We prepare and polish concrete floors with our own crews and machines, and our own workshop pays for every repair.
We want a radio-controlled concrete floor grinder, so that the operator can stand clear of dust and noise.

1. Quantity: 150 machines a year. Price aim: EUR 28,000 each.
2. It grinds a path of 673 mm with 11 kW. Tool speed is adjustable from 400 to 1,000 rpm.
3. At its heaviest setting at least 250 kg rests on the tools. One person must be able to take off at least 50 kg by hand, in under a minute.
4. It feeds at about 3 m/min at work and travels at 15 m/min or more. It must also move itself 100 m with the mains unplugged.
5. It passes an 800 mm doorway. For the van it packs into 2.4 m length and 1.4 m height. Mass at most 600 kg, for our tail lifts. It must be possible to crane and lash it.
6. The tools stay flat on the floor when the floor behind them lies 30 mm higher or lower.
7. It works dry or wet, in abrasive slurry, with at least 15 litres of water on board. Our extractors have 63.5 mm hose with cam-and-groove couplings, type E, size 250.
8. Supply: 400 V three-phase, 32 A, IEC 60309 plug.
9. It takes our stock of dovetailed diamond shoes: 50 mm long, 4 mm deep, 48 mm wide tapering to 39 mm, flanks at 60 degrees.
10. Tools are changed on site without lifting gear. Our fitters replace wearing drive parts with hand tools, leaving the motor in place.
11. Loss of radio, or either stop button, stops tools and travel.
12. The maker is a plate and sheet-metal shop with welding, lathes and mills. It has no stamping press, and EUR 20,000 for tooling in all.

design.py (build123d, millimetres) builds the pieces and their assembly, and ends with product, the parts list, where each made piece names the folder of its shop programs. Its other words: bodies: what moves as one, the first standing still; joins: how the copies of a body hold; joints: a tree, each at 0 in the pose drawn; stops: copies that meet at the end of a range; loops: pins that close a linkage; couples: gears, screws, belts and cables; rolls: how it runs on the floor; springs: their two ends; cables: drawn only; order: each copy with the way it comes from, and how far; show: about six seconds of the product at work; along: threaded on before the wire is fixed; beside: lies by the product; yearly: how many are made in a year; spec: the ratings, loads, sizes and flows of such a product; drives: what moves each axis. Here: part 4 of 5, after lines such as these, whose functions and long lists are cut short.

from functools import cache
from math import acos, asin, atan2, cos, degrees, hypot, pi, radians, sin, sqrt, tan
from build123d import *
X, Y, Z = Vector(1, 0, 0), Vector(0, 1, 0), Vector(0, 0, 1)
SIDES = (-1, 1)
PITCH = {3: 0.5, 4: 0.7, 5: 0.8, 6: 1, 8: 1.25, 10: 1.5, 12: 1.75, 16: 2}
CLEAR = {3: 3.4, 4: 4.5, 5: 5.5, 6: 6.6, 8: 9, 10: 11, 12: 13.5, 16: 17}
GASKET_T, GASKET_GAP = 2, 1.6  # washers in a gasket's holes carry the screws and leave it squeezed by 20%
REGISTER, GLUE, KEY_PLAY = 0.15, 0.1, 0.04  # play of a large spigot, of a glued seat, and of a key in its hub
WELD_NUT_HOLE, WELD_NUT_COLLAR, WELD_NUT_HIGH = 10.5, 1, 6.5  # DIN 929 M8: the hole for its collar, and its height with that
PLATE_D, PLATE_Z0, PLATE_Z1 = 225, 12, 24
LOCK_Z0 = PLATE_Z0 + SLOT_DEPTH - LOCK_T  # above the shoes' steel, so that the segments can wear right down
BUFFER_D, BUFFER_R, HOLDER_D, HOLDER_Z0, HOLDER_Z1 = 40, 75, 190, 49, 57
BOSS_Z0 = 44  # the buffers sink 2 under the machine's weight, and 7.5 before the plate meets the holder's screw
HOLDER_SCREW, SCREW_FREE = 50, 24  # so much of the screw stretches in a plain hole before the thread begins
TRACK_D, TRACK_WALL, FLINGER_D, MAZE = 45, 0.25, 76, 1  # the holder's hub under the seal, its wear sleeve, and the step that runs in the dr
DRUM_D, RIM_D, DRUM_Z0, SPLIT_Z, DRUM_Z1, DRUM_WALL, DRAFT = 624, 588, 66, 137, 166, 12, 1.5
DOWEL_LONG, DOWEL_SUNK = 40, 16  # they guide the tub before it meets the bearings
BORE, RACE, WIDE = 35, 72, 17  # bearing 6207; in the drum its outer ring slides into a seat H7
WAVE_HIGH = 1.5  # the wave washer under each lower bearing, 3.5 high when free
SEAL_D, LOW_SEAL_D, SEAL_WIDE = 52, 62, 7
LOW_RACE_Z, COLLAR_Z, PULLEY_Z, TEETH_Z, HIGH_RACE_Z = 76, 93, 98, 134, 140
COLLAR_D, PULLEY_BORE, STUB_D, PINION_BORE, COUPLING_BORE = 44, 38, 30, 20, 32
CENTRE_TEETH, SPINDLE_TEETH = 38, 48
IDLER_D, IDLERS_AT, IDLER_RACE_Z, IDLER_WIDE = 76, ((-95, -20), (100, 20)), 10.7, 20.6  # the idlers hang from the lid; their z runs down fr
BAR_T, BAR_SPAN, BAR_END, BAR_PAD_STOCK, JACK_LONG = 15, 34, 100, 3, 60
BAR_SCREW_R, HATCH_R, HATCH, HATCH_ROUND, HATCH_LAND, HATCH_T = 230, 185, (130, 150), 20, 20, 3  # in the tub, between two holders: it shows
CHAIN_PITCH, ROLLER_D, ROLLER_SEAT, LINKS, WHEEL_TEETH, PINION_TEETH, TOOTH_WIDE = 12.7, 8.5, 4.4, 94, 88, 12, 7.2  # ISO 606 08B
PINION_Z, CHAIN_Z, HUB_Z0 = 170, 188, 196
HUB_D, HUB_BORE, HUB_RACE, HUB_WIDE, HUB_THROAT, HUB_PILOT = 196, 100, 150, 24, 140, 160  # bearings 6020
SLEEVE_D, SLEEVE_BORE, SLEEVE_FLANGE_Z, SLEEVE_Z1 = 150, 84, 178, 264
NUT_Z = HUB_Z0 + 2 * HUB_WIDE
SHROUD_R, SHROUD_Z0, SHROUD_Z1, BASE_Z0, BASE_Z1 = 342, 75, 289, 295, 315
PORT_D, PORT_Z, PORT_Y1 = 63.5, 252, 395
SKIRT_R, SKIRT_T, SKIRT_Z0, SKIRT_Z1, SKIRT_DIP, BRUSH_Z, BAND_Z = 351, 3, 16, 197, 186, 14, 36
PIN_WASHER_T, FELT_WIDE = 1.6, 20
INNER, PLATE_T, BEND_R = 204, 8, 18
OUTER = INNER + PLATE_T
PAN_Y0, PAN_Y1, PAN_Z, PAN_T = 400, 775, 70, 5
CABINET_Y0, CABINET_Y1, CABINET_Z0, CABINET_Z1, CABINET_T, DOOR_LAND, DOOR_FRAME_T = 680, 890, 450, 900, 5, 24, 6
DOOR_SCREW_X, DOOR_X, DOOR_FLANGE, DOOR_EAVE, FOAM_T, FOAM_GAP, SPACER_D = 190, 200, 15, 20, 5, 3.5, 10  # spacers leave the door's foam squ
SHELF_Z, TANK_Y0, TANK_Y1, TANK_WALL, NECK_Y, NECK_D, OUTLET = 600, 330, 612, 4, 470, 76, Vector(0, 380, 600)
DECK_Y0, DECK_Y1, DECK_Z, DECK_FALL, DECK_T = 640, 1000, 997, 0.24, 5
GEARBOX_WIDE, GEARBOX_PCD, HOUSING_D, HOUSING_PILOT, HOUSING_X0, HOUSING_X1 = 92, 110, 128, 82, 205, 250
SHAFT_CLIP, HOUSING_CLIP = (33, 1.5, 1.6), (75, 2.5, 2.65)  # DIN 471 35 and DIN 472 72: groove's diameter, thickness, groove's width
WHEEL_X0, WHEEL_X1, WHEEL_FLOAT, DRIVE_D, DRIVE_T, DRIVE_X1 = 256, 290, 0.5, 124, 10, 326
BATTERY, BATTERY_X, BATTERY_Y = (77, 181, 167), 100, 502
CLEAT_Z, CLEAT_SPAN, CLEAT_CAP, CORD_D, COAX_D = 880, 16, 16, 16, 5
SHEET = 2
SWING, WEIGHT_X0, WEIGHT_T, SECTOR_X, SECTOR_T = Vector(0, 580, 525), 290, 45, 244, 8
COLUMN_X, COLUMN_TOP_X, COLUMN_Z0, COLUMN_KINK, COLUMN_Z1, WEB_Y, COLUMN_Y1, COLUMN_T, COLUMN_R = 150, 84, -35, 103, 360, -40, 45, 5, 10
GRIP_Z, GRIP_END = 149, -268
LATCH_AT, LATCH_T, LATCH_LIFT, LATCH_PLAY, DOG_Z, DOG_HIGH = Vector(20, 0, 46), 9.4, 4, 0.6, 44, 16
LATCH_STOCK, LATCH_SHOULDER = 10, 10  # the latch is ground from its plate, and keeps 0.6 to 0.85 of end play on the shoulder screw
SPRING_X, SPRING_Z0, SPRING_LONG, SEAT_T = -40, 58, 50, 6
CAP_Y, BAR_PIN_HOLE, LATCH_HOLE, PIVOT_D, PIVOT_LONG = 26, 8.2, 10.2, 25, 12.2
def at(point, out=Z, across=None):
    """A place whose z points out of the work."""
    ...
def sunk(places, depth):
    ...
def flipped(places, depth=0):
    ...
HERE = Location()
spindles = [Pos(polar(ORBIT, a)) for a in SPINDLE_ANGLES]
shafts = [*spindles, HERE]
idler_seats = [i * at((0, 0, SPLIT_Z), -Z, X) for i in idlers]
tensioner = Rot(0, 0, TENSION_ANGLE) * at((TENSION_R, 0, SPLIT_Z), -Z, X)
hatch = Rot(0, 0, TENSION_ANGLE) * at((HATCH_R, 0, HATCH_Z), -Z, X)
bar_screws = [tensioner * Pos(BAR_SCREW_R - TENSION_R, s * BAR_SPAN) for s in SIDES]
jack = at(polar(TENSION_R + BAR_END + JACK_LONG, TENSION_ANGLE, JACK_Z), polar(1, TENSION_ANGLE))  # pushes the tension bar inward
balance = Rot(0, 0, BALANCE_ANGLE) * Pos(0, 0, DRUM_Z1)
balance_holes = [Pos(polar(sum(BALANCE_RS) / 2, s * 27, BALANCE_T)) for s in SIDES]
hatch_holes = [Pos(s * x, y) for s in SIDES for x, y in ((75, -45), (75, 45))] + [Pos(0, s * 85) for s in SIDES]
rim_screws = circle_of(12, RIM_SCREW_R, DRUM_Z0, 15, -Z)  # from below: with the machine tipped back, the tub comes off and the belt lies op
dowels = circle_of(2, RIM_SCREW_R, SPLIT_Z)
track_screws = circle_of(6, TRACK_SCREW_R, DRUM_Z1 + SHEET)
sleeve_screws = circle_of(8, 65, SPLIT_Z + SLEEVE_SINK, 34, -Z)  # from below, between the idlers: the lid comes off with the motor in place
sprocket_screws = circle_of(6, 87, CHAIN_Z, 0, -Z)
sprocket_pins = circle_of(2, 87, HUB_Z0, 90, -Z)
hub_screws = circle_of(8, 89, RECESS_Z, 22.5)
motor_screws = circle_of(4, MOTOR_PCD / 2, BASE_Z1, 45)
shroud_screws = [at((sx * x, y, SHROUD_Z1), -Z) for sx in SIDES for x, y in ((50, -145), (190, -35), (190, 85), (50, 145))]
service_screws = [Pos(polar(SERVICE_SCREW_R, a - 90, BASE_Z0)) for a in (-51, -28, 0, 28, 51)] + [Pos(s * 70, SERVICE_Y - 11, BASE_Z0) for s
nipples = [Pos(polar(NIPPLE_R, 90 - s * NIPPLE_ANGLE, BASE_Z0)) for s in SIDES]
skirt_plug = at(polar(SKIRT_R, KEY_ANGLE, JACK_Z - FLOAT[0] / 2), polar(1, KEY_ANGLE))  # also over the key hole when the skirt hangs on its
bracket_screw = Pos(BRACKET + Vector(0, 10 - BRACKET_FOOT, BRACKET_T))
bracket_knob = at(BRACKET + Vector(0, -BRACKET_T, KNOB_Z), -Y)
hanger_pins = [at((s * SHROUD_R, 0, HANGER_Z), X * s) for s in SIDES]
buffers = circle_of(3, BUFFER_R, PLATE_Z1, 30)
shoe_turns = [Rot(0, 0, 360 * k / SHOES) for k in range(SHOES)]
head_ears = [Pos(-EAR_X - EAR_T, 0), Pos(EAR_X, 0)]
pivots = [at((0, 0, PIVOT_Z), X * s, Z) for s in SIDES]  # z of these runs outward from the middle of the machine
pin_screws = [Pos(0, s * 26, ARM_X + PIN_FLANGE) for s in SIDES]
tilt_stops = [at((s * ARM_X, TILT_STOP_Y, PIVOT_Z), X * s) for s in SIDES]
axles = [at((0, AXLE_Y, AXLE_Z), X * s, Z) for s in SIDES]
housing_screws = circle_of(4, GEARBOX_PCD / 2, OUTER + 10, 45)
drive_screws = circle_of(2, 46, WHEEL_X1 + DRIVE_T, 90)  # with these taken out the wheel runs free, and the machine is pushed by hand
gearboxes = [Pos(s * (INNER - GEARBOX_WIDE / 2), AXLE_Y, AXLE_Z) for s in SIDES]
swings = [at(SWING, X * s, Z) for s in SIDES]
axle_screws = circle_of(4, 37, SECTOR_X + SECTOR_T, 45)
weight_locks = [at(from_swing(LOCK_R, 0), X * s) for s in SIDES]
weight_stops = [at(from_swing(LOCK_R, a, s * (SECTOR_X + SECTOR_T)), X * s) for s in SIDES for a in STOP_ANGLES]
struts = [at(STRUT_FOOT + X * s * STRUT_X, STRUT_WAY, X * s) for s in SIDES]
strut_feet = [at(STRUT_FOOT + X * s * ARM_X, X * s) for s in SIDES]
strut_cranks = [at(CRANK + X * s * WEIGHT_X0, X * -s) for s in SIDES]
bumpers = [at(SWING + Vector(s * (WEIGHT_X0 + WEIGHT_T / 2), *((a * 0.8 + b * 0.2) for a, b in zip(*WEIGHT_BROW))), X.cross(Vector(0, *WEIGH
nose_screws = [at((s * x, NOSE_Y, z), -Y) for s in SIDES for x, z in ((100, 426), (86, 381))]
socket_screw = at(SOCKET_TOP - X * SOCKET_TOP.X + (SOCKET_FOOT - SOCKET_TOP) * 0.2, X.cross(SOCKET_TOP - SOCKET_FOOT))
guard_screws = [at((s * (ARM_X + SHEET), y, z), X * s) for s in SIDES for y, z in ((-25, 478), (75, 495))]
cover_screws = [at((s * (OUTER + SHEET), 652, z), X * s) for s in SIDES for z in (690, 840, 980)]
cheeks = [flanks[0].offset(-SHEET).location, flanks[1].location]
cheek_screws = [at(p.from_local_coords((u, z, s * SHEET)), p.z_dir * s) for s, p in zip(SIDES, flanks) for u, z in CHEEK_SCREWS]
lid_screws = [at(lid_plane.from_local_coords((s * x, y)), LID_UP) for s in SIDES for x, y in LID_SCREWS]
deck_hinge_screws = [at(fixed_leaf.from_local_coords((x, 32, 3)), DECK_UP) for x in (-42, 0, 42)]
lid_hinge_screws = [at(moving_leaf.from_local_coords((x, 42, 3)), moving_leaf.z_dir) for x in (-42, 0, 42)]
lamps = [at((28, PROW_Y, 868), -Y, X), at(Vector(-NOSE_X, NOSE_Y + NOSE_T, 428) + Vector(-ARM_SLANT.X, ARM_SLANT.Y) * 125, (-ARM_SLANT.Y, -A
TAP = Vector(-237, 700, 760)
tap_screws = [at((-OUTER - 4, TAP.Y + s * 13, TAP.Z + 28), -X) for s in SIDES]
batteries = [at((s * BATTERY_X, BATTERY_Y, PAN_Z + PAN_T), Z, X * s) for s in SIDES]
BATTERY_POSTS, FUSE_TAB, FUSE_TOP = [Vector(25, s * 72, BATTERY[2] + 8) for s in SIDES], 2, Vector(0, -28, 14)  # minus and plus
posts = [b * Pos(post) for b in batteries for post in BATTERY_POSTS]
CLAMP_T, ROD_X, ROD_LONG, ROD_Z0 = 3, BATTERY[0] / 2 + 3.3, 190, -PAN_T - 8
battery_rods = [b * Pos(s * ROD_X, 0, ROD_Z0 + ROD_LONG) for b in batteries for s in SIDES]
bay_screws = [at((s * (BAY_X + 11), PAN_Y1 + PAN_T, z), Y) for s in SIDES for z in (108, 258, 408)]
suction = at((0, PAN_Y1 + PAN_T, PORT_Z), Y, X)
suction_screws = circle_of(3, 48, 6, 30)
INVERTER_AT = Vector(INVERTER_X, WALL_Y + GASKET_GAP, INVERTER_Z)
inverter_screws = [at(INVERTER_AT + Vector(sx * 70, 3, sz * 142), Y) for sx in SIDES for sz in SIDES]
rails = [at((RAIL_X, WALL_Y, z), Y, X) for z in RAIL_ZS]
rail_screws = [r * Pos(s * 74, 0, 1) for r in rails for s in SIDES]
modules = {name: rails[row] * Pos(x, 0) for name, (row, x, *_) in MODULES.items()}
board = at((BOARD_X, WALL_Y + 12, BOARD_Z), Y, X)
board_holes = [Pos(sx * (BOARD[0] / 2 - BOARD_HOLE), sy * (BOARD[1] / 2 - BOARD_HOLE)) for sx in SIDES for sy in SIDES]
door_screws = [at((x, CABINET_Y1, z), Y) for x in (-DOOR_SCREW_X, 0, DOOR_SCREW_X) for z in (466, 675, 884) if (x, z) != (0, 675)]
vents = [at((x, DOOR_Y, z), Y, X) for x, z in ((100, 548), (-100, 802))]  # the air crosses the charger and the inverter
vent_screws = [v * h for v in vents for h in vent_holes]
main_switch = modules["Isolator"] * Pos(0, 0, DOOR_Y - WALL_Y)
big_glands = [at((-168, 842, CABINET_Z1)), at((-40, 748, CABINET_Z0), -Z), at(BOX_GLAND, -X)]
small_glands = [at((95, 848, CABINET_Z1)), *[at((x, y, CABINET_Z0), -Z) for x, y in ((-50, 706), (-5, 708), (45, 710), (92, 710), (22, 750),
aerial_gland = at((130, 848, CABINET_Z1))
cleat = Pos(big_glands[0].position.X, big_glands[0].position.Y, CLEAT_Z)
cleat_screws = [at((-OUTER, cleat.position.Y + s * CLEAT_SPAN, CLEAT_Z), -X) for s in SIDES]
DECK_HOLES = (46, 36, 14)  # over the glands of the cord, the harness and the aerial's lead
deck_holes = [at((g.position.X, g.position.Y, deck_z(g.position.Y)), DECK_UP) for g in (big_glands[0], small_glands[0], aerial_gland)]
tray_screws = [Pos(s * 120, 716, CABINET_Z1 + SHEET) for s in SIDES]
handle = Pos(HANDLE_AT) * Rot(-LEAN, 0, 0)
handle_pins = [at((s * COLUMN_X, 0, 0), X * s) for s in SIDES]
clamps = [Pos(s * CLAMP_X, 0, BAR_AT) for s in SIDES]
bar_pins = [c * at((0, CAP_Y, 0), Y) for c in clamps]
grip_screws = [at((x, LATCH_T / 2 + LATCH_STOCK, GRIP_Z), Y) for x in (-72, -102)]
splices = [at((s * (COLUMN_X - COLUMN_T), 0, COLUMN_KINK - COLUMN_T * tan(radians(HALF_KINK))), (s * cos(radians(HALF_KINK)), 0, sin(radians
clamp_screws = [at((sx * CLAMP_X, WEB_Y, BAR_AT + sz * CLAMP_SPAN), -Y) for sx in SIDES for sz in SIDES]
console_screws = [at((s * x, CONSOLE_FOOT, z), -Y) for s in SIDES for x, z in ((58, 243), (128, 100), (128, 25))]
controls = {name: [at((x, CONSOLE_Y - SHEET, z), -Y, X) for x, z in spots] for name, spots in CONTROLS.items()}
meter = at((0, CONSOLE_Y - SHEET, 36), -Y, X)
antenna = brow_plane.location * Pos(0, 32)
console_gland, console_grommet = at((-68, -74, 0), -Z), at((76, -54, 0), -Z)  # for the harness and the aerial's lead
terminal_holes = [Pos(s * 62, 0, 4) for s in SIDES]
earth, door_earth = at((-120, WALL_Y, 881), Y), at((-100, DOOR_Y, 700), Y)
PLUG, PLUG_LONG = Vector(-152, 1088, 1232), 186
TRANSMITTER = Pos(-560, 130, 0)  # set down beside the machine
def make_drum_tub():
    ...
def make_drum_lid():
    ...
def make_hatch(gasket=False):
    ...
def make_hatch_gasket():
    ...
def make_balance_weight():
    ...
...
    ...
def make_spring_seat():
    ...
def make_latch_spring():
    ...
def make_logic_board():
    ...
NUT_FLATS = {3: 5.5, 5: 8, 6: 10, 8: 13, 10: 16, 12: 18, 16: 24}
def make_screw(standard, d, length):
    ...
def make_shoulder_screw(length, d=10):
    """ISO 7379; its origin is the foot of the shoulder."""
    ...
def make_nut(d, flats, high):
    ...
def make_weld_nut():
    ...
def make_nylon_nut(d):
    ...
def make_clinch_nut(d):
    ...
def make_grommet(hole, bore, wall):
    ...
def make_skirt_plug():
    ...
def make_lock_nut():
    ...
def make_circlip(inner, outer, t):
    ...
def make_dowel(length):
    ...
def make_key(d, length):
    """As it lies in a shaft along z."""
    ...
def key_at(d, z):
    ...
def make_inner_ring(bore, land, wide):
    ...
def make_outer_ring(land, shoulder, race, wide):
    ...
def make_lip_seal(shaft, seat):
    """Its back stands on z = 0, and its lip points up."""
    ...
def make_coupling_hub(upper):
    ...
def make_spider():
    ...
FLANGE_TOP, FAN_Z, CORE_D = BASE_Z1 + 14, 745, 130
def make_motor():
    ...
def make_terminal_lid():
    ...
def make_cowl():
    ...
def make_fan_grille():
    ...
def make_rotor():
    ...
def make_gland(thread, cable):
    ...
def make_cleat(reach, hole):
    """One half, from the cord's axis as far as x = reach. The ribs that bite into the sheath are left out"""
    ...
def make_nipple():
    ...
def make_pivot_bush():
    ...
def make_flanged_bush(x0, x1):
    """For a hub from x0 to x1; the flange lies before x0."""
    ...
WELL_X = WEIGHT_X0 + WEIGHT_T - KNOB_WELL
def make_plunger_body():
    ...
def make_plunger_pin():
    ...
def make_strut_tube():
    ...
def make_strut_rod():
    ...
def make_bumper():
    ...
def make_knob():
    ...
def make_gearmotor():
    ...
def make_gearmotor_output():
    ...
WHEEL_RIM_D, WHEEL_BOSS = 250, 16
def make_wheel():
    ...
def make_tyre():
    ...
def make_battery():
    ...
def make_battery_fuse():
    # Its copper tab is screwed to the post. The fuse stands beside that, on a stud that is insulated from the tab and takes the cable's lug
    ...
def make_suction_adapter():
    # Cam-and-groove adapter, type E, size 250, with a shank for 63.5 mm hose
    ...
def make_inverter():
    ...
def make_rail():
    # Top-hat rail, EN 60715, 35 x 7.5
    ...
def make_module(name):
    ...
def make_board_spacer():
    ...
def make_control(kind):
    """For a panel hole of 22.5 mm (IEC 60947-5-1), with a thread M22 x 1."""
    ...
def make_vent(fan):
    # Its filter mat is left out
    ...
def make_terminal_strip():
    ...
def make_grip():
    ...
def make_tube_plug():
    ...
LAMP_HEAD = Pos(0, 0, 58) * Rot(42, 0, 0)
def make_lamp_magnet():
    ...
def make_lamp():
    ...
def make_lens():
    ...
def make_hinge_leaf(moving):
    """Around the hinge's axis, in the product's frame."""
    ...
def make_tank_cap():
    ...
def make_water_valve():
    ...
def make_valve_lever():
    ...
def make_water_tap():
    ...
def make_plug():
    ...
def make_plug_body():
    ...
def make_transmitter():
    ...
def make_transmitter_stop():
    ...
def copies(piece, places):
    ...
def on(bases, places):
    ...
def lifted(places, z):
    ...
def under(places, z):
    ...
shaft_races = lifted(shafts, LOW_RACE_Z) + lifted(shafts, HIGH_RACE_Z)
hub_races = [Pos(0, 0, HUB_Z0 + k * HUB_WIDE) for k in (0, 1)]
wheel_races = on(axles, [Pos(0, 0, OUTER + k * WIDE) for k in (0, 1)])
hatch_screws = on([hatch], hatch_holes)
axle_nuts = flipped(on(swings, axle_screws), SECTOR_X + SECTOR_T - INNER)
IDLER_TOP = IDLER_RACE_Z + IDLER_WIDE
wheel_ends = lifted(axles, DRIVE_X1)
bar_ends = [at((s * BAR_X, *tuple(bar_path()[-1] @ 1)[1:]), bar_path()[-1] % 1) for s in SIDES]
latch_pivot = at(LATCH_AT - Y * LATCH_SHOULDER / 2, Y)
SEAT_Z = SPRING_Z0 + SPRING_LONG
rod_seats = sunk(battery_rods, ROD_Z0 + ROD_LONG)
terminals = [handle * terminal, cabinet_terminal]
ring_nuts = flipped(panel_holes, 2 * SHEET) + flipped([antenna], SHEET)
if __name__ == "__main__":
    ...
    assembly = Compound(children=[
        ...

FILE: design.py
        deck_holes[1] * make_grommet(DECK_HOLES[1], 26, DECK_T),  # Harness grommet-1
        deck_holes[2] * make_grommet(DECK_HOLES[2], 10, DECK_T),  # Aerial grommet-1
        HERE * make_nose_plate(),  # Nose plate-1
        HERE * make_nose_socket(),  # Nose socket-1
        *copies(make_screw("ISO7380", 8, 16), nose_screws),  # Nose screw
        socket_screw * make_screw("ISO4017", 8, 12),  # Socket screw-1
        HERE * make_drum_tub(),  # Drum tub-1
        HERE * make_drum_lid(),  # Drum lid-1
        *copies(make_dowel(DOWEL_LONG), sunk(dowels, DOWEL_SUNK)),  # Dowel
        *copies(make_screw("ISO4762", 8, 90), rim_screws),  # Rim screw
        hatch * make_hatch_gasket(),  # Hatch gasket-1
        hatch * Pos(0, 0, GASKET_GAP) * make_hatch(),  # Hatch-1
        *copies(make_screw("ISO7380", 6, 16), lifted(hatch_screws, GASKET_GAP + HATCH_T)),  # Hatch screw
        *copies(make_ring(6.4, 12, 0, GASKET_GAP), hatch_screws + service_screws + sunk(inverter_screws, 3 + GASKET_GAP)),  # Gasket washer
        balance * make_balance_weight(),  # Balance weight-1
        *copies(make_screw("ISO4762", 8, 30), on([balance], balance_holes)),  # Balance screw
        *copies(make_inner_ring(BORE, 47, WIDE), shaft_races),  # Shaft bearing inner
        *copies(make_outer_ring(47, 61, RACE, WIDE), shaft_races),  # Shaft bearing outer
        *copies(make_ring(61, 71, -WAVE_HIGH, 0), lifted(shafts, LOW_RACE_Z)),  # Wave washer
        *copies(make_lip_seal(TRACK_D + 2 * TRACK_WALL, LOW_SEAL_D), under(spindles, DRUM_Z0 + SEAL_WIDE)),  # Lip seal
        spindles[0] * Pos(0, 0, DRUM_Z1 - SEAL_WIDE) * make_lip_seal(BORE, SEAL_D),  # Pinion seal-1
        spindles[0] * make_drive_spindle(),  # Drive spindle-1
        *copies(make_spindle(), spindles[1:]),  # Spindle
        HERE * make_centre_shaft(),  # Centre shaft-1
        *copies(make_key(PULLEY_BORE, 32), [*on(shafts, [key_at(PULLEY_BORE, PULLEY_KEY_Z)]), key_at(COUPLING_BORE, COUPLING_KEY_Z)]),  # Pulley key
        *copies(make_pulley(SPINDLE_TEETH), spindles),  # Spindle pulley
        HERE * make_pulley(CENTRE_TEETH),  # Centre pulley-1
        tensioner * make_tension_bar(),  # Tension bar-1
        *copies(make_ring(10.5, 20, 0, 2), bar_screws),  # Bar washer
        *copies(make_screw("ISO4762", 10, 30), lifted(bar_screws, 2)),  # Bar screw
        jack * make_screw("ISO4026", 10, JACK_LONG),  # Jack screw-1
        *copies(make_idler_pin(), idler_seats),  # Idler pin
        *copies(make_inner_ring(25, 34, IDLER_WIDE), lifted(idler_seats, IDLER_RACE_Z)),  # Idler bearing inner
        *copies(make_outer_ring(34, 44, 52, IDLER_WIDE), lifted(idler_seats, IDLER_RACE_Z)),  # Idler bearing outer
        *copies(make_idler(), idler_seats),  # Idler
        *copies(make_ring(10.5, 30, 0, 2.5), lifted(idler_seats, IDLER_TOP)),  # Idler washer
        *copies(make_ring(10.2, 18, 2.5, 4.7), lifted(idler_seats, IDLER_TOP)),  # Idler lock washer
        *copies(make_screw("ISO4762", 10, 60), lifted(idler_seats[:2], IDLER_TOP + 4.7)),  # Idler screw
        *copies(make_screw("ISO4762", 10, 50), lifted(idler_seats[2:], IDLER_TOP + 4.7)),  # Tensioner screw
        HERE * make_belt(),  # Belt-1
        spindles[0] * key_at(PINION_BORE, PINION_KEY_Z) * make_key(PINION_BORE, 20),  # Pinion key-1
        spindles[0] * make_pinion(),  # Pinion-1
        *copies(make_ring(8.4, 23, 0, 4), lifted(spindles[:1], CHAIN_Z + TOOTH_WIDE)),  # Pinion washer
        *copies(make_screw("ISO4017", 8, 16), lifted(spindles[:1], CHAIN_Z + TOOTH_WIDE + 4)),  # Pinion screw
        HERE * make_chain(),  # Chain-1
        HERE * make_sleeve(),  # Sleeve-1
        *copies(make_screw("ISO4762", 8, 30), sleeve_screws),  # Sleeve screw
        *copies(make_inner_ring(HUB_BORE, 113, HUB_WIDE), hub_races),  # Hub bearing inner
        *copies(make_outer_ring(113, 137, HUB_RACE, HUB_WIDE), hub_races),  # Hub bearing outer
        Pos(0, 0, NUT_Z) * make_lock_nut(),  # Lock nut-1
        HERE * make_hub(),  # Hub-1
        HERE * make_fixed_sprocket(),  # Fixed sprocket-1
        *copies(make_screw("ISO4762", 6, 20), sprocket_screws),  # Sprocket screw
        *copies(make_dowel(16), sunk(sprocket_pins, 9)),  # Sprocket pin
        *copies(make_key(STUB_D, HOLDER_KEY), on(spindles, [key_at(STUB_D, HOLDER_KEY_Z)])),  # Holder key
        *copies(make_holder(), spindles),  # Holder
        *copies(make_ring(TRACK_D, TRACK_D + 2 * TRACK_WALL, FLINGER_Z, LOW_RACE_Z - 1), spindles),  # Wear sleeve
        *copies(make_ring(13, 35, 0, 5), under(spindles, BOSS_Z0)),  # Holder washer
        *copies(make_screw("ISO4017", 12, HOLDER_SCREW), under(spindles, BOSS_Z0 - 5)),  # Holder screw
        *copies(make_buffer(), on(spindles, buffers)),  # Buffer
        *copies(make_screw("ISO4017", 8, 16), lifted(on(spindles, buffers), HOLDER_Z1 - PLATE_Z1)),  # Buffer screw
        *copies(make_tool_plate(), spindles),  # Tool plate
        *copies(make_screw("ISO10642", 8, 20), flipped(on(spindles, buffers), PLATE_Z1 - PLATE_Z0)),  # Plate screw
        *copies(make_shoe(), on(spindles, shoe_turns)),  # Diamond shoe
        *copies(make_lock_plate(), spindles),  # Lock plate
        *copies(make_screw("ISO10642", 6, 12), under(spindles, LOCK_Z0)),  # Lock plate screw
        HERE * make_coupling_hub(False),  # Lower coupling hub-1
        HERE * make_spider(),  # Coupling spider-1
        HERE * make_coupling_hub(True),  # Upper coupling hub-1
        HERE * make_motor_base(),  # Motor base-1
        *copies(make_head_ear(), head_ears),  # Head ear
        *copies(make_pivot_bush(), pivots),  # Pivot bush
        *copies(make_screw("ISO4762", 10, 30), hub_screws),  # Hub screw
        HERE * make_motor(),  # Motor-1
        HERE * make_rotor(),  # Motor rotor-1
        HERE * make_cowl(),  # Motor cowl-1
        HERE * make_fan_grille(),  # Motor grille-1
        HERE * make_terminal_lid(),  # Motor terminal lid-1
        *copies(make_screw("ISO4762", 12, 30), lifted(motor_screws, FLANGE_TOP - BASE_Z1)),  # Motor screw
        HERE * make_shroud_top(),  # Shroud top-1
        HERE * make_shroud(),  # Shroud-1
        HERE * make_chamber_wall(),  # Chamber wall-1
        HERE * make_chamber_seal(),  # Chamber seal-1
        HERE * make_seal_roof(),  # Seal roof-1
        HERE * make_seal_track(),  # Seal track-1
        HERE * make_seal_dam(),  # Seal dam-1
        *copies(make_screw("ISO7380", 5, 12), track_screws),  # Track screw
        at((0, PORT_Y1 - PORT_LONG, PORT_Z), Y) * make_dust_port(),  # Dust port-1
        *copies(make_weld_nut(), flipped(hanger_pins, SHEET + 0.08) + flipped([socket_screw], 4)),  # Weld nut
        *copies(make_screw("ISO4762", 8, 16), shroud_screws),  # Shroud screw
        Pos(0, 0, BASE_Z0) * make_service_gasket(),  # Service gasket-1
        Pos(0, 0, BASE_Z0 + GASKET_GAP) * make_service_cover(),  # Service cover-1
        *copies(make_screw("ISO4017", 6, 10), lifted(service_screws, GASKET_GAP + SHEET)),  # Service screw
        *copies(make_nipple(), nipples),  # Water nipple
        HERE * make_shroud_bracket(),  # Shroud bracket-1
        bracket_screw * make_screw("ISO7380", 6, 10),  # Bracket screw-1
        bracket_knob * make_knob(),  # Bracket knob-1
        HERE * make_skirt(),  # Skirt-1
        HERE * make_left_skirt_rib(),  # Left skirt rib-1
        HERE * make_right_skirt_rib(),  # Right skirt rib-1
        HERE * make_ring(2 * SHROUD_R + 0.4, 2 * (SKIRT_R - SKIRT_T), SKIRT_DIP - 2 - FELT_WIDE, SKIRT_DIP - 2),  # Skirt felt-1
        skirt_plug * make_skirt_plug(),  # Skirt plug-1
        HERE * make_ring(2 * SKIRT_R + GLUE, 2 * SKIRT_R + 14, BRUSH_Z, BAND_Z),  # Brush band-1
        HERE * make_bristles(),  # Brush bristles-1
        *copies(make_ring(8.4, 16, 0, PIN_WASHER_T), hanger_pins),  # Skirt washer
        *copies(make_shoulder_screw(10), lifted(hanger_pins, PIN_WASHER_T)),  # Skirt pin
        *copies(make_head_pin(), pivots),  # Head pin
        *copies(make_screw("ISO7380", 8, 12), on(pivots, pin_screws)),  # Head pin screw
        *copies(make_screw("ISO4762", 12, 35), lifted(tilt_stops, 6)),  # Tilt stop
        *copies(make_nut(12, NUT_FLATS[12], 6), tilt_stops),  # Tilt stop nut
        *copies(make_gearmotor(), gearboxes),  # Gearmotor
        *copies(make_gearmotor_output(), axles),  # Gearmotor output
        *copies(make_wheel_housing(), axles),  # Wheel housing
        *copies(make_screw("ISO4762", 8, 30), on(axles, housing_screws)),  # Housing screw
        *copies(make_inner_ring(BORE, 47, WIDE), wheel_races),  # Wheel bearing inner
        *copies(make_outer_ring(47, 61, RACE, WIDE), wheel_races),  # Wheel bearing outer
        *copies(make_wheel_shaft(), axles),  # Wheel shaft
        *copies(make_circlip(SHAFT_CLIP[0], 41, SHAFT_CLIP[1]), lifted(axles, OUTER)),  # Shaft circlip
        *copies(make_circlip(63, *HOUSING_CLIP[:2]), lifted(axles, OUTER)),  # Housing circlip
        *copies(make_key(STUB_D, WHEEL_KEYS[0][1]), on(axles, [key_at(STUB_D, WHEEL_KEYS[0][0])])),  # Wheel key
        *copies(make_key(STUB_D, WHEEL_KEYS[1][1]), on(axles, [key_at(STUB_D, WHEEL_KEYS[1][0])])),  # Drive key
        *copies(make_drive_flange(), axles),  # Drive flange
        *copies(make_screw("ISO4017", 12, 25), on(axles, drive_screws)),  # Drive screw
        *copies(make_flanged_bush(WHEEL_X0 + 2, WHEEL_X1), axles),  # Wheel bush
        *copies(make_wheel(), axles),  # Wheel
        *copies(make_tyre(), axles),  # Tyre
        *copies(make_ring(13, 35, 0, 5), wheel_ends),  # Wheel washer
        *copies(make_screw("ISO4017", 12, 25), lifted(wheel_ends, 5)),  # Wheel screw
        *copies(make_battery(), batteries),  # Battery
        *copies(make_battery_clamp(), lifted(batteries, BATTERY[2])),  # Battery clamp
        *copies(make_screw("ROD", 6, ROD_LONG), battery_rods),  # Battery rod
        *copies(make_nylon_nut(6), lifted(rod_seats, BATTERY[2] + CLAMP_T) + under(rod_seats, -PAN_T)),  # Battery nut
        *copies(make_screw("ISO7380", 5, 8), posts[:3]),  # Post screw
        posts[3] * make_battery_fuse(),  # Battery fuse-1
        posts[3] * Pos(0, 0, FUSE_TAB) * make_screw("ISO7380", 5, 10),  # Fuse screw-1
        HERE * make_bay_cover(),  # Bay cover-1
        *copies(make_screw("ISO7380", 5, 10), bay_screws),  # Bay screw
        suction * make_suction_adapter(),  # Suction adapter-1
        *copies(make_screw("ISO4762", 5, 12), on([suction], suction_screws)),  # Adapter screw
        HERE * make_inverter_gasket(),  # Inverter gasket-1
        Pos(INVERTER_AT) * make_inverter(),  # Inverter-1
        *copies(make_screw("ISO4762", 6, 10), inverter_screws),  # Inverter screw
        *copies(make_rail(), rails),  # Rail
        *copies(make_screw("ISO7380", 5, 6), rail_screws),  # Rail screw
        modules["Isolator"] * make_module("Isolator"),  # Isolator-1
        modules["Breaker"] * make_module("Breaker"),  # Breaker-1
        modules["Main contactor"] * make_module("Main contactor"),  # Main contactor-1
        modules["Charger"] * make_module("Charger"),  # Charger-1
        modules["Safety relay"] * make_module("Safety relay"),  # Safety relay-1
        modules["Wheel contactor"] * make_module("Wheel contactor"),  # Wheel contactor-1
        modules["Fuse holder"] * make_module("Fuse holder"),  # Fuse holder-1
        modules["Wheel controller"] * make_module("Wheel controller"),  # Wheel controller-1
        modules["Battery relay"] * make_module("Battery relay"),  # Battery relay-1
        modules["Receiver"] * make_module("Receiver"),  # Receiver-1
        *copies(make_board_spacer(), on([board], board_holes)),  # Board spacer
        board * make_logic_board(),  # Logic board-1
        *copies(make_screw("ISO4762", 3, 6), lifted(on([board], board_holes), 1.6)),  # Board screw
        *copies(make_gland(25, 16), big_glands),  # Power gland
        *copies(make_gland(16, 9), [*small_glands, handle * console_gland]),  # Small gland
        handle * flipped([console_gland], SHEET)[0] * make_nut(16, 22, 5),  # Gland nut-1
        aerial_gland * make_gland(16, COAX_D),  # Aerial gland-1
        cleat * make_cleat(-INNER - cleat.position.X, CLEAR[6]),  # Cord cleat-1
        cleat * make_cleat(CLEAT_CAP, 6),  # Cleat cap-1
        *copies(make_screw("ISO4762", 6, 60), cleat_screws),  # Cleat screw
        HERE * make_door_gasket(),  # Door gasket-1
        HERE * make_door(),  # Door-1
        vents[0] * make_vent(fan=True),  # Cabinet fan-1
        vents[1] * make_vent(fan=False),  # Air outlet-1
        *copies(make_screw("ISO7380", 4, 12), vent_screws),  # Vent screw
        *copies(make_clinch_nut(4), flipped(vent_screws, 6 + SHEET)),  # Vent nut
        main_switch * make_control("main"),  # Isolator handle-1
        *copies(make_ring(6.4, SPACER_D, 0, FOAM_GAP), door_screws),  # Door spacer
        *copies(make_screw("ISO7380", 6, 12), lifted(door_screws, FOAM_GAP + SHEET)),  # Door screw
        HERE * make_tank(),  # Tank-1
        Pos(0, NECK_Y, NECK_TOP) * make_tank_cap(),  # Tank cap-1
        at(OUTLET, -Z) * make_grommet(20, 14, TANK_WALL),  # Tank grommet-1
        Pos(OUTLET) * make_water_valve(),  # Water valve-1
        Pos(OUTLET) * make_valve_lever(),  # Valve lever-1
        HERE * make_tray(),  # Tray-1
        *copies(make_screw("ISO7380", 5, 8), tray_screws),  # Tray screw
        HERE * make_tap_bracket(),  # Tap bracket-1
        *copies(make_screw("ISO7380", 6, 12), tap_screws),  # Tap screw
        Pos(TAP) * make_water_tap(),  # Water inlet-1
        Pos(TAP) * Rot(0, 0, 30) * make_nut(16, 24, 8),  # Inlet nut-1
        HERE * make_guard(),  # Guard-1
        *copies(make_screw("ISO7380", 6, 10), guard_screws),  # Guard screw
        HERE * make_front_cover(),  # Front cover-1
        *copies(make_screw("ISO7380", 6, 10), cover_screws),  # Cover screw
        *copies(make_cheek(), cheeks),  # Cheek

        *copies(make_screw("ISO7380", 5, 8), cheek_screws),  # Cheek screw
        *copies(make_clinch_nut(5), flipped(cheek_screws, 2 * SHEET)),  # Cheek nut
        HERE * make_lid(),  # Lid-1
        HERE * make_lid_grille(),  # Lid grille-1
        HERE * make_lid_frame(),  # Lid frame-1
        *copies(make_screw("ISO7380", 5, 8), lid_screws),  # Lid screw
        HERE * make_hinge_leaf(False),  # Hinge base-1
        HERE * make_hinge_leaf(True),  # Hinge leaf-1
        *copies(make_screw("ISO7380", 5, 8), deck_hinge_screws),  # Deck screw
        *copies(make_screw("ISO7380", 5, 12), lid_hinge_screws),  # Hinge screw
        *copies(make_nylon_nut(5), flipped(lid_hinge_screws, 3 + SHEET)),  # Hinge nut
        *copies(make_lamp_magnet(), lamps),  # Lamp magnet
        *copies(make_lamp(), lamps),  # Lamp
        *copies(make_lens(), on(lamps, [LAMP_HEAD])),  # Lamp lens
        *copies(make_weight_axle(), swings),  # Weight axle
        *copies(make_sector(), [Pos(SWING + X * x) for x in (-SECTOR_X - SECTOR_T, SECTOR_X)]),  # Sector
        *copies(make_screw("ISO4762", 10, 60), on(swings, axle_screws)),  # Axle screw
        *copies(make_nylon_nut(10), axle_nuts),  # Axle nut
        *copies(make_screw("ISO4762", 12, 16), weight_stops),  # Weight stop
        *copies(make_nut(12, NUT_FLATS[12], 6), flipped(weight_stops, SECTOR_T)),  # Stop nut
        HERE * make_left_weight(),  # Left weight-1
        HERE * make_right_weight(),  # Right weight-1
        *copies(make_flanged_bush(WEIGHT_X0, WEIGHT_X0 + WEIGHT_T), swings),  # Weight bush
        *copies(make_axle_cap(), lifted(swings, SWING_END)),  # Axle cap
        *copies(make_screw("ISO7380", 10, 20), lifted(swings, SWING_END + 4)),  # Cap screw
        *copies(make_plunger_body(), weight_locks),  # Plunger body
        *copies(make_plunger_pin(), weight_locks),  # Plunger pin
        *copies(make_plunger_nut(), weight_locks),  # Plunger nut
        *copies(make_bumper(), bumpers),  # Bumper
        *copies(make_strut_tube(), struts),  # Strut tube
        *copies(make_strut_rod(), struts),  # Strut rod
        *copies(make_shoulder_screw(25, 12), strut_feet + strut_cranks),  # Strut pin
        handle * make_column(),  # Column-1
        *copies(make_column_splice(), on([handle], splices)),  # Column splice
        *copies(make_handle_bush(), on([handle], handle_pins)),  # Handle bush
        *copies(make_screw("ISO4017", 16, 45), lifted(on([handle], handle_pins), PIVOT_LONG + 3)),  # Handle pin
        *copies(make_nylon_nut(16), flipped(on([handle], handle_pins), COLUMN_T)),  # Handle nut
        handle * make_handlebar(),  # Handlebar-1
        *copies(make_tube_plug(), on([handle], bar_ends)),  # Tube plug
        *copies(make_bar_saddle(), on([handle], clamps)),  # Bar saddle
        *copies(make_bar_cap(), on([handle], clamps)),  # Bar cap
        *copies(make_screw("ISO7380", 8, 60), on([handle], clamp_screws)),  # Clamp screw
        *copies(make_dowel(50), flipped(on([handle], bar_pins))),  # Bar pin
        handle * latch_pivot * make_latch_post(),  # Latch post-1
        handle * make_latch(),  # Latch-1
        handle * latch_pivot * make_shoulder_screw(LATCH_SHOULDER),  # Latch pin-1
        handle * make_latch_bar(),  # Latch bar-1
        *copies(make_screw("ISO4762", 6, 20), on([handle], grip_screws)),  # Grip screw
        handle * at((GRIP_END + 103, (LATCH_T + LATCH_STOCK) / 2, GRIP_Z), -X, Z) * make_grip(),  # Latch grip-1
        handle * Pos(SPRING_X, 0, SPRING_Z0) * make_latch_spring(),  # Latch spring-1
        handle * Pos(SPRING_X, 0, SEAT_Z) * make_spring_seat(),  # Spring seat-1
        handle * Pos(SPRING_X, 0, SEAT_Z + SEAT_T) * make_screw("ISO4762", 6, 16),  # Spring screw-1
        handle * make_console(),  # Console-1
        *copies(make_screw("ISO7380", 5, 8), on([handle], console_screws)),  # Console screw
        handle * console_grommet * make_grommet(12, 9, SHEET),  # Console grommet-1
        handle * make_panel(),  # Panel-1
        *copies(make_control("selector"), on([handle], controls["Mode switch"])),  # Mode switch
        *copies(make_control("button"), on([handle], controls["Green button"])),  # Green button
        *copies(make_control("selector"), on([handle], controls["Selector"])),  # Selector
        *copies(make_control("knob"), on([handle], controls["Speed knob"])),  # Speed knob
        *copies(make_control("button"), on([handle], controls["Blue button"])),  # Blue button
        *copies(make_control("mushroom"), on([handle], controls["Stop button"])),  # Stop button
        *copies(make_control("key"), on([handle], controls["Key switch"])),  # Key switch
        handle * meter * make_control("meter"),  # Hour meter-1
        handle * antenna * make_control("antenna"),  # Antenna-1
        *copies(make_nut(22, 25, 4), on([handle], ring_nuts) + flipped([main_switch], SHEET)),  # Ring nut
        *copies(make_terminal_strip(), terminals),  # Terminal strip
        *copies(make_screw("ISO4762", 4, 8), on(terminals, terminal_holes)),  # Terminal screw
        *copies(make_ring(6.4, 12, 0, 1.6), [earth, *flipped([door_earth], SHEET)]),  # Earth washer
        *copies(make_screw("ISO4017", 6, 16), [earth * Pos(0, 0, 1.6), door_earth]),  # Earth screw
        *copies(make_nylon_nut(6), flipped([earth], CABINET_T) + flipped([door_earth], SHEET + 1.6)),  # Earth nut
        Pos(PLUG) * make_plug(),  # Plug collar-1
        Pos(PLUG) * make_plug_body(),  # Plug-1
        TRANSMITTER * make_transmitter(),  # Transmitter-1
        TRANSMITTER * make_transmitter_stop(),  # Transmitter stop-1
    ])


# ---------------------------------------------------------------- product

SILVER, GRAPHITE, ZINC, BLACK = "#b2b2ae paint", "#4e4f50 paint", "zinc steel", "black plastic"
S235, S355, DC01, C45, CRMO = "mild steel S235", "structural steel S355", "steel DC01", "steel C45", "alloy steel 42CrMo4"
MADE = {
    (S355, SILVER): "Left side, Right side, Left arm, Right arm, Handle ear, Plain ear, Deck rib, Column, Column splice",
    (S355, GRAPHITE): "Handlebar",
    (S235, SILVER): "Floor pan, Bay cover, Cabinet, Door frame, Shelf, Deck, Shroud top, Dust port, Latch post, Spring seat",
    (DC01, SILVER): "Shroud, Chamber wall, Seal roof, Service cover, Cheek, Door",
    (DC01, GRAPHITE): "Guard, Front cover, Console, Tray",
    (S235, GRAPHITE): "Left weight, Right weight, Motor base, Head ear",
    (S235, ZINC): "Nose plate, Nose socket, Tension bar, Lock plate, Battery clamp, Tap bracket, Shroud bracket, Axle cap, Hatch, Balance weight",
    (S355, ZINC): "Sector, Latch bar, Holder, Tool plate, Wheel housing, Drive flange, Plunger nut",
    (S355, "blackened steel"): "Hub, Sleeve, Idler",
    (C45, ZINC): "Head pin, Handle bush",
    (CRMO, ZINC): "Latch",
    (C45, "blackened steel"): "Weight axle, Idler pin, Pinion, Fixed sprocket",
    (CRMO, "steel"): "Spindle, Drive spindle, Centre shaft, Wheel shaft",
    ("aluminium A356", "aluminium"): "Drum tub, Drum lid",
    ("aluminium 6061-T6", "aluminium"): "Bar saddle, Bar cap",
    ("aluminium 5052-H32", SILVER): "Skirt, Left skirt rib, Right skirt rib",
    ("aluminium 5052-H32", GRAPHITE): "Lid, Lid frame",
    ("aluminium 5052-H32", "#e4e4de paint"): "Panel",
    ("stainless steel 304", "stainless steel"): "Lid grille, Seal track, Seal dam",
    ("spring steel", "blackened steel"): "Latch spring",
    ("HDPE", BLACK): "Tank",
    ("rubber EPDM", "black rubber"): "Service gasket, Inverter gasket",
    ("foam", "black foam"): "Door gasket",  # closed-cell EPDM
    ("rubber NBR", "black rubber"): "Hatch gasket",
    ("FR4", "green plastic"): "Logic board",
}
# Screws on the drum, the holders, the wheels and the weights are set with thread locker, which also seals the drum's through holes,
# and the drum's halves meet on flange sealant. Neither is listed
STANDARD = {
    "ISO4762 M3x6": "Board screw", "ISO4762 M4x8": "Terminal screw", "ISO4762 M6x10": "Inverter screw", "ISO4762 M6x60": "Cleat screw", "ISO4762 M5x12": "Adapter screw",
    "ISO4762 M6x16": "Spring screw", "ISO4762 M6x20": "Sprocket screw, Grip screw", "ROD M6x190": "Battery rod", "ISO4762 M12x16": "Weight stop",
    "ISO4762 M8x16": "Shroud screw", "ISO4762 M8x30": "Sleeve screw, Housing screw, Balance screw", "ISO4762 M8x90": "Rim screw",
    "ISO4762 M10x30": "Hub screw, Bar screw", "ISO4762 M10x50": "Tensioner screw", "ISO4762 M10x60": "Axle screw, Idler screw", "ISO4762 M12x30": "Motor screw",
    "ISO4762 M12x35": "Tilt stop",
    "ISO7380 M4x12": "Vent screw", "ISO7380 M5x6": "Rail screw", "ISO7380 M5x8": "Console screw, Cheek screw, Lid screw, Deck screw, Tray screw, Post screw",
    "ISO7380 M5x10": "Bay screw, Fuse screw", "ISO7380 M5x12": "Hinge screw, Track screw", "ISO7380 M6x10": "Guard screw, Cover screw, Bracket screw",
    "ISO7380 M6x12": "Tap screw, Door screw", "ISO7380 M6x16": "Hatch screw", "ISO7380 M8x12": "Head pin screw", "ISO7380 M8x16": "Nose screw", "ISO7380 M8x60": "Clamp screw",
    "ISO7380 M10x20": "Cap screw", "ISO4017 M6x10": "Service screw", "ISO4017 M6x16": "Earth screw", "ISO4017 M8x12": "Socket screw", "ISO4017 M8x16": "Pinion screw, Buffer screw",
    "ISO4017 M12x25": "Wheel screw, Drive screw", "ISO4017 M12x50": "Holder screw", "ISO4017 M16x45": "Handle pin", "ISO10642 M8x20": "Plate screw", "ISO10642 M6x12": "Lock plate screw", "ISO4026 M10x60": "Jack screw",
    "ISO7040 M5": "Hinge nut", "ISO7040 M6": "Battery nut, Earth nut", "ISO7040 M10": "Axle nut", "ISO7040 M16": "Handle nut",
    "ISO4035 M12": "Tilt stop nut, Stop nut", "ISO4035 M16x1.5": "Inlet nut", "CLINCH M4": "Vent nut", "CLINCH M5": "Cheek nut",
    "ISO7089 M6": "Earth washer, Gasket washer", "ISO7089 M8": "Skirt washer", "ISO7089 M10": "Bar washer", "ISO2338 8x16": "Sprocket pin, Arm pin", "ISO2338 8x40": "Dowel", "ISO2338 8x50": "Bar pin",
}


def thread(male, d, pitch, start, end):
    start, end = ((0, 0, v) if isinstance(v, (int, float)) else tuple(v) for v in (start, end))
    return {"male": male, "d": d, "pitch": pitch, "from": start, "to": end}


def tapped(places, d, depth, pitch=None):
    return [thread(False, d, pitch or PITCH[d], p.position, (p * Pos(0, 0, -depth)).position) for p in places]


def bought(name, material, finish, grams=None, threads=None, **more):
    return {"bought": name, "material": material, "finish": finish, **({"grams": grams} if grams else {}), **({"threads": threads} if threads else {}), **more}


def steel(name, grams=None, threads=None, finish="steel"):
    return bought(name, "steel", finish, grams, threads)


def control(name, finish, grams=30):
    return bought(name, "PA6", finish, grams, [thread(True, 22, 1, 0, -16)])


MOTOR = "induction motor 11 kW 400 V three-phase, 4 poles, IP55, flange FF265, with fan"
GEARMOTOR = "DC motor 24 V 400 W with worm gear 150:1, hollow shaft 30, brake and encoder"
COUPLING, WHEEL, HINGE = "jaw coupling size 38", "drive wheel 330 x 100, solid rubber, bore 40, hub with 2 holes M12", "torque hinge 120 mm, 9 Nm, with stop"
PLUNGER, STRUT = "spring index plunger M20 x 1.5, pin 12", "gas traction spring 28/10, 1500 N, oil-damped to 0.1 m/s, with eyes"
LAMP, VALVE, BRUSH = "LED work lamp 24 V 18 W", "plug cock 8 mm with tank stem", "brush ring 702, nylon in a rubber band"
ISOLATOR, CLEAT = "isolator switch 3 poles 400 V 63 A, with auxiliary contact, shaft and door handle", "strain relief cleat for a cord of 16 mm, lined, 2 kN"
PLUG_PAIR, RADIO = "plug and connector IEC 60309, 32 A 400 V", "radio transmitter with two joysticks, screen, battery and emergency stop"
BOUGHT = {
    "Motor": bought(MOTOR, "aluminium", GRAPHITE, 57000, tapped(big_glands[2:], 25, 12, 1.5)),
    "Motor rotor": steel(MOTOR, 21000), "Motor cowl": steel(MOTOR, 1500, finish=GRAPHITE), "Motor grille": steel(MOTOR, 260, finish="#8a8884 paint"),
    "Motor terminal lid": bought(MOTOR, "aluminium", GRAPHITE, 400),
    "Gearmotor": bought(GEARMOTOR, "aluminium", GRAPHITE, 9600, tapped([at((0, 0, 0), X * s, Z) * Pos(h.position.X, h.position.Y, GEARBOX_WIDE / 2) for s in SIDES for h in housing_screws], 8, 16)),
    "Gearmotor output": steel(GEARMOTOR),
    "Lower coupling hub": bought(COUPLING, "aluminium", "aluminium"), "Upper coupling hub": bought(COUPLING, "aluminium", "aluminium"),
    "Coupling spider": bought(COUPLING, "TPU", "red plastic"),
    "Shaft bearing inner": steel("ball bearing 6207-2RS", 110), "Shaft bearing outer": steel("ball bearing 6207-2RS", 180),
    "Wheel bearing inner": steel("ball bearing 6207-2RS", 110), "Wheel bearing outer": steel("ball bearing 6207-2RS", 180),
    "Hub bearing inner": steel("ball bearing 6020-2RS", 480), "Hub bearing outer": steel("ball bearing 6020-2RS", 770),
    "Idler bearing inner": steel("ball bearing 3205-2RS", 70), "Idler bearing outer": steel("ball bearing 3205-2RS", 110),
    "Lip seal": bought("shaft seal 45x62x7, with stainless spring", "rubber NBR", "black rubber"), "Pinion seal": bought("shaft seal 35x52x7", "rubber NBR", "black rubber"),
    "Wear sleeve": bought("shaft wear sleeve 45x10, hard-chromed", "stainless steel", "chrome"), "Chamber seal": bought("V-ring VA 550", "rubber NBR", "black rubber"),
    "Spindle pulley": bought(f"timing pulley HTD {SPINDLE_TEETH}-8M-30, ISO 13050, 6082-T6, hard anodised, keyed bore 38 H7", "aluminium", "aluminium"),
    "Centre pulley": steel(f"timing pulley HTD {CENTRE_TEETH}-8M-30, ISO 13050, steel, keyed bore 38 H7", finish="blackened steel"),
    "Wave washer": steel("wave washer for bearings 71x61x0.5, 3.5 high when free, 400 N", 4, finish="blackened steel"),
    "Belt": bought("timing belt HTD 2000-8M-30, high-torque grade", "rubber CR", "black rubber", 345), "Chain": steel("roller chain 08B-1, 94 links", 830, finish="blackened steel"),
    "Lock nut": steel("self-locking shaft nut M100x2", None, [thread(False, HUB_BORE, 2, 0, SLEEVE_Z1 - NUT_Z)]),
    "Pulley key": steel("parallel key DIN 6885 10x8x32"), "Holder key": steel("parallel key DIN 6885 8x7x25"),
    "Wheel key": steel("parallel key DIN 6885 8x7x50"), "Drive key": steel("parallel key DIN 6885 8x7x28"), "Pinion key": steel("parallel key DIN 6885 6x6x20"),
    "Idler lock washer": steel("spring washer DIN 127 M10", finish=ZINC), "Idler washer": steel("washer DIN 9021 M10", finish=ZINC), "Pinion washer": steel("heavy washer DIN 6340 M8", finish=ZINC),
    "Holder washer": steel("heavy washer DIN 6340 M12", finish=ZINC), "Wheel washer": steel("heavy washer DIN 6340 M12", finish=ZINC),
    "Buffer": bought("rubber buffer 40x25, M8 at both ends", "rubber NR", "black rubber", 70, tapped([Pos(0, 0, HOLDER_Z0 - PLATE_Z1), at((0, 0, 0), -Z)], 8, 11)),
    "Diamond shoe": steel("diamond grinding shoe, two segments, dovetail", finish="#b03028 paint"),
    "Pivot bush": bought("rubber-metal bush 25x45", "rubber NR", "black rubber", 130),
    "Weight bush": bought("flanged bush 35x40x47", "sintered bronze", "bronze"), "Wheel bush": bought("flanged bush 35x40x34", "sintered bronze", "bronze"),
    "Shaft circlip": bought("circlip DIN 471 35x1.5", "spring steel", "blackened steel", flexible=True),
    "Housing circlip": bought("circlip DIN 472 72x2.5", "spring steel", "blackened steel", flexible=True),
    "Weld nut": steel("weld nut DIN 929 M8", None, [thread(False, 8, 1.25, -WELD_NUT_COLLAR, WELD_NUT_HIGH - WELD_NUT_COLLAR)]),
    "Skirt pin": steel("shoulder screw ISO 7379 10x10 M8", None, [thread(True, 8, 1.25, 0, -13)], ZINC),
    "Latch pin": steel("shoulder screw ISO 7379 10x10 M8", None, [thread(True, 8, 1.25, 0, -13)], ZINC),
    "Strut pin": steel("shoulder screw ISO 7379 12x25 M10", None, [thread(True, 10, 1.5, 0, -16)], ZINC),
    "Skirt felt": bought("felt strip 20x6", "felt", "dark grey felt"), "Skirt plug": bought("blanking grommet 22", "rubber EPDM", "black rubber"),
    "Door spacer": steel("spacer 6.4x10x3.5", finish=ZINC), "Gland nut": bought("lock nut M16x1.5 for a cable gland", "PA6", "light grey plastic", None, [thread(False, 16, 1.5, 0, 5)]),
    "Brush band": bought(BRUSH, "rubber EPDM", "#55524e rubber"), "Brush bristles": bought(BRUSH, "PA6", BLACK, 120),
    "Wheel": steel(WHEEL, None, tapped(sunk(drive_screws, DRIVE_T), 12, WHEEL_BOSS), GRAPHITE), "Tyre": bought(WHEEL, "rubber NR", "#bfa77a rubber"),
    "Battery": bought("sealed lead-acid battery 12 V 18 Ah", "ABS", BLACK, 5500, tapped([Pos(post) for post in BATTERY_POSTS], 5, 10)),
    "Battery fuse": bought("battery terminal fuse 80 A, on a holder with insulated stud and cover", "PA6", "red plastic", 60),
    "Suction adapter": bought("cam-and-groove adapter type E 250, flanged", "aluminium", "aluminium"),
    "Inverter": bought("frequency inverter 11 kW 400 V 33 A, for flange mounting, with filter, fan and safe torque off", "aluminium", "#3a3d42 plastic", 6500),
    "Rail": steel("top-hat rail 35x7.5", finish=ZINC),
    "Isolator": bought(ISOLATOR, "PA6", "light grey plastic", 200), "Isolator handle": control(ISOLATOR, "#d8382e plastic", 50),
    "Cabinet fan": bought("filter fan 24 V 5 W, 100 m3/h, for a cut-out of 92", "ABS", "light grey plastic"),
    "Air outlet": bought("outlet filter for a cut-out of 92", "ABS", "light grey plastic"),
    "Tank grommet": bought("tank grommet 20 x 14", "rubber NBR", "black rubber"), "Console grommet": bought("cable grommet 12 x 9", "rubber EPDM", "black rubber"),
    "Cord grommet": bought("cable grommet 46 x 36", "rubber EPDM", "black rubber"), "Harness grommet": bought("cable grommet 36 x 26", "rubber EPDM", "black rubber"),
    "Breaker": bought("circuit breaker 3 poles 400 V 32 A", "PA6", "white plastic", 350),
    "Main contactor": bought("contactor 3 poles 400 V 32 A, coil 24 V", "PA6", "grey plastic", 550),
    "Charger": bought("supply and charger 400 V to 24 V 20 A, 4 A into the battery at most, with input fuses", "aluminium", "aluminium", 1700),
    "Safety relay": bought("safety relay 24 V, two channels, with monitored reset", "PA6", "yellow plastic", 180),
    "Wheel contactor": bought("contactor 24 V 80 A", "PA6", "grey plastic", 250),
    "Fuse holder": bought("fuse holder with fuses 63 A, 25 A and 5 A", "PA6", "white plastic", 120),
    "Battery relay": bought("latching battery relay 24 V 100 A, with remote switch input and cut-off at 22 V", "PA6", "blue plastic", 220),
    "Wheel controller": bought("motor controller 24 V, 2 x 40 A, with brake outputs and encoder inputs", "aluminium", "#28508c plastic", 600),
    "Receiver": bought("radio receiver 24 V, with SMA socket and two stop outputs", "PA6", BLACK, 200),
    "Board spacer": bought("hexagon spacer M3x12, male-female", "brass", "brass", None, [thread(True, 3, 0.5, -12, -18), thread(False, 3, 0.5, 0, -7)]),
    "Power gland": bought("cable gland M25x1.5", "PA6", "light grey plastic", None, [thread(True, 25, 1.5, 0, -8)]),
    "Small gland": bought("cable gland M16x1.5", "PA6", "light grey plastic", None, [thread(True, 16, 1.5, 0, -8)]),
    "Aerial gland": bought("cable gland M16x1.5, with a split insert for 5 mm", "PA6", "light grey plastic", None, [thread(True, 16, 1.5, 0, -8)]),
    "Aerial grommet": bought("cable grommet 14 x 10", "rubber EPDM", "black rubber"),
    "Cord cleat": bought(CLEAT, "aluminium", "aluminium"),
    "Cleat cap": bought(CLEAT, "aluminium", "aluminium", None, tapped([at((0, s * CLEAT_SPAN, 0), -X) for s in SIDES], 6, CLEAT_CAP)),
    "Water nipple": bought("hose nipple M10x1", "brass", "brass", None, [thread(True, 10, 1, 0, -7)]),
    "Water inlet": bought("water coupling with stop valve, M16x1.5", "PP", "#a83c38 plastic", None, [thread(True, 16, 1.5, -4, 10)]),
    "Water valve": bought(VALVE, "brass", "brass"), "Valve lever": bought(VALVE, "aluminium", "red paint"),
    "Tank cap": bought("push-in cap 50, with a valve that lets air in and no water out", "rubber EPDM", "black rubber"),
    "Hinge base": steel(HINGE, finish=ZINC), "Hinge leaf": steel(HINGE, finish=ZINC),
    "Lamp": bought(LAMP, "aluminium", "#242424 paint", 480, [thread(False, 6, 1, 9, 15)]), "Lamp lens": bought(LAMP, "PC", "#55585c plastic"),
    "Lamp magnet": steel("pot magnet 56 x 9, neodymium, 400 N, stud M6", 130, [thread(True, 6, 1, 9, 15)], "black paint"),
    "Plunger body": steel(PLUNGER, None, [thread(True, 20, 1.5, SECTOR_X + SECTOR_T + 1, WELL_X)], ZINC), "Plunger pin": steel(PLUNGER, finish="blackened steel"),
    "Strut tube": steel(STRUT, finish="black paint"), "Strut rod": steel(STRUT, finish="chrome"),
    "Bumper": bought("rubber bumper 32x18, stud M8", "rubber NR", "black rubber", None, [thread(True, 8, 1.25, 0, -10)]),
    "Bracket knob": bought("knob 20, stud M6", "PA6", BLACK, None, [thread(True, 6, 1, 0, -6)]),
    "Tube plug": bought("tube plug 32", "TPE", "black rubber"), "Latch grip": bought("hand grip for flat bar 16x10", "TPE", "black rubber"),
    "Mode switch": control("selector switch 22 mm 24 V, radio or manual, one contact", "#2c3a30 plastic"), "Green button": control("lit push button 22 mm 24 V", "#3f9c5c plastic"),
    "Selector": control("selector switch 22 mm 24 V", BLACK), "Speed knob": control("potentiometer 22 mm 10 k", "#58585a plastic"),
    "Blue button": control("reset push button 22 mm 24 V", "#3a3f86 plastic"), "Stop button": control("emergency stop button 22 mm 24 V, two channels", "#d8382e plastic", 50),
    "Key switch": control("key switch 22 mm 24 V", "chrome"), "Hour meter": control("hour meter 24 V", BLACK), "Antenna": control("stub antenna 2.4 GHz, with 1.5 m of coaxial lead and SMA plug", BLACK),
    "Ring nut": bought("ring nut M22x1", "PA6", BLACK, None, [thread(False, 22, 1, 0, 4)]),
    "Terminal strip": bought("terminal strip, 24 ways", "PA6", "grey plastic"),
    "Plug": bought(PLUG_PAIR, "PA6", "#96302e plastic", 520), "Plug collar": bought(PLUG_PAIR, "PA6", "grey plastic", 40),
    "Transmitter": bought(RADIO, "PA6", BLACK, 1800), "Transmitter stop": bought(RADIO, "PA6", "#d8382e plastic"),
}
PIECES = {**{name: {"folder": name.lower().replace(" ", "_"), "material": material, "finish": finish} for (material, finish), names in MADE.items() for name in names.split(", ")},
          **{name: {"bought": size, **({} if size.startswith("ISO2338") else {"finish": ZINC})} for size, names in STANDARD.items() for name in names.split(", ")}, **BOUGHT}
SIDE_NAMES, WEIGHTS = ("left", "right"), ("Left weight-1", "Right weight-1")


def each(name, count, first=1):
    """So many copies of a piece (or one for each of these places), from this number on."""
    return [f"{name}-{first + k}" for k in range(count if isinstance(count, int) else len(count))]


def share(k, **counts):
    """The copies that belong to the k-th of several like bodies."""
    return [c for name, count in counts.items() for c in each(name.replace("_", " "), count, k * count + 1)]


def ones(names):
    return [f"{name}-1" for name in names.split(", ")]


SPINDLES = ["Drive spindle-1", "Spindle-1", "Spindle-2"]
SHAFTS, PULLEYS = [*SPINDLES, "Centre shaft-1"], [*each("Spindle pulley", 3), "Centre pulley-1"]
PANEL_PARTS = [c for name, places in controls.items() for c in each(name, places)] + ["Hour meter-1"]
HATCH_WASHERS, SERVICE_WASHERS = each("Gasket washer", hatch_holes), each("Gasket washer", service_screws, len(hatch_holes) + 1)
INVERTER_WASHERS = each("Gasket washer", inverter_screws, len(HATCH_WASHERS + SERVICE_WASHERS) + 1)
CONSOLE_GLAND = f"Small gland-{len(small_glands) + 1}"
MOTOR_CASE = ones("Motor, Motor cowl, Motor grille, Motor terminal lid")
COUPLING_PARTS = ones("Lower coupling hub, Coupling spider, Upper coupling hub")
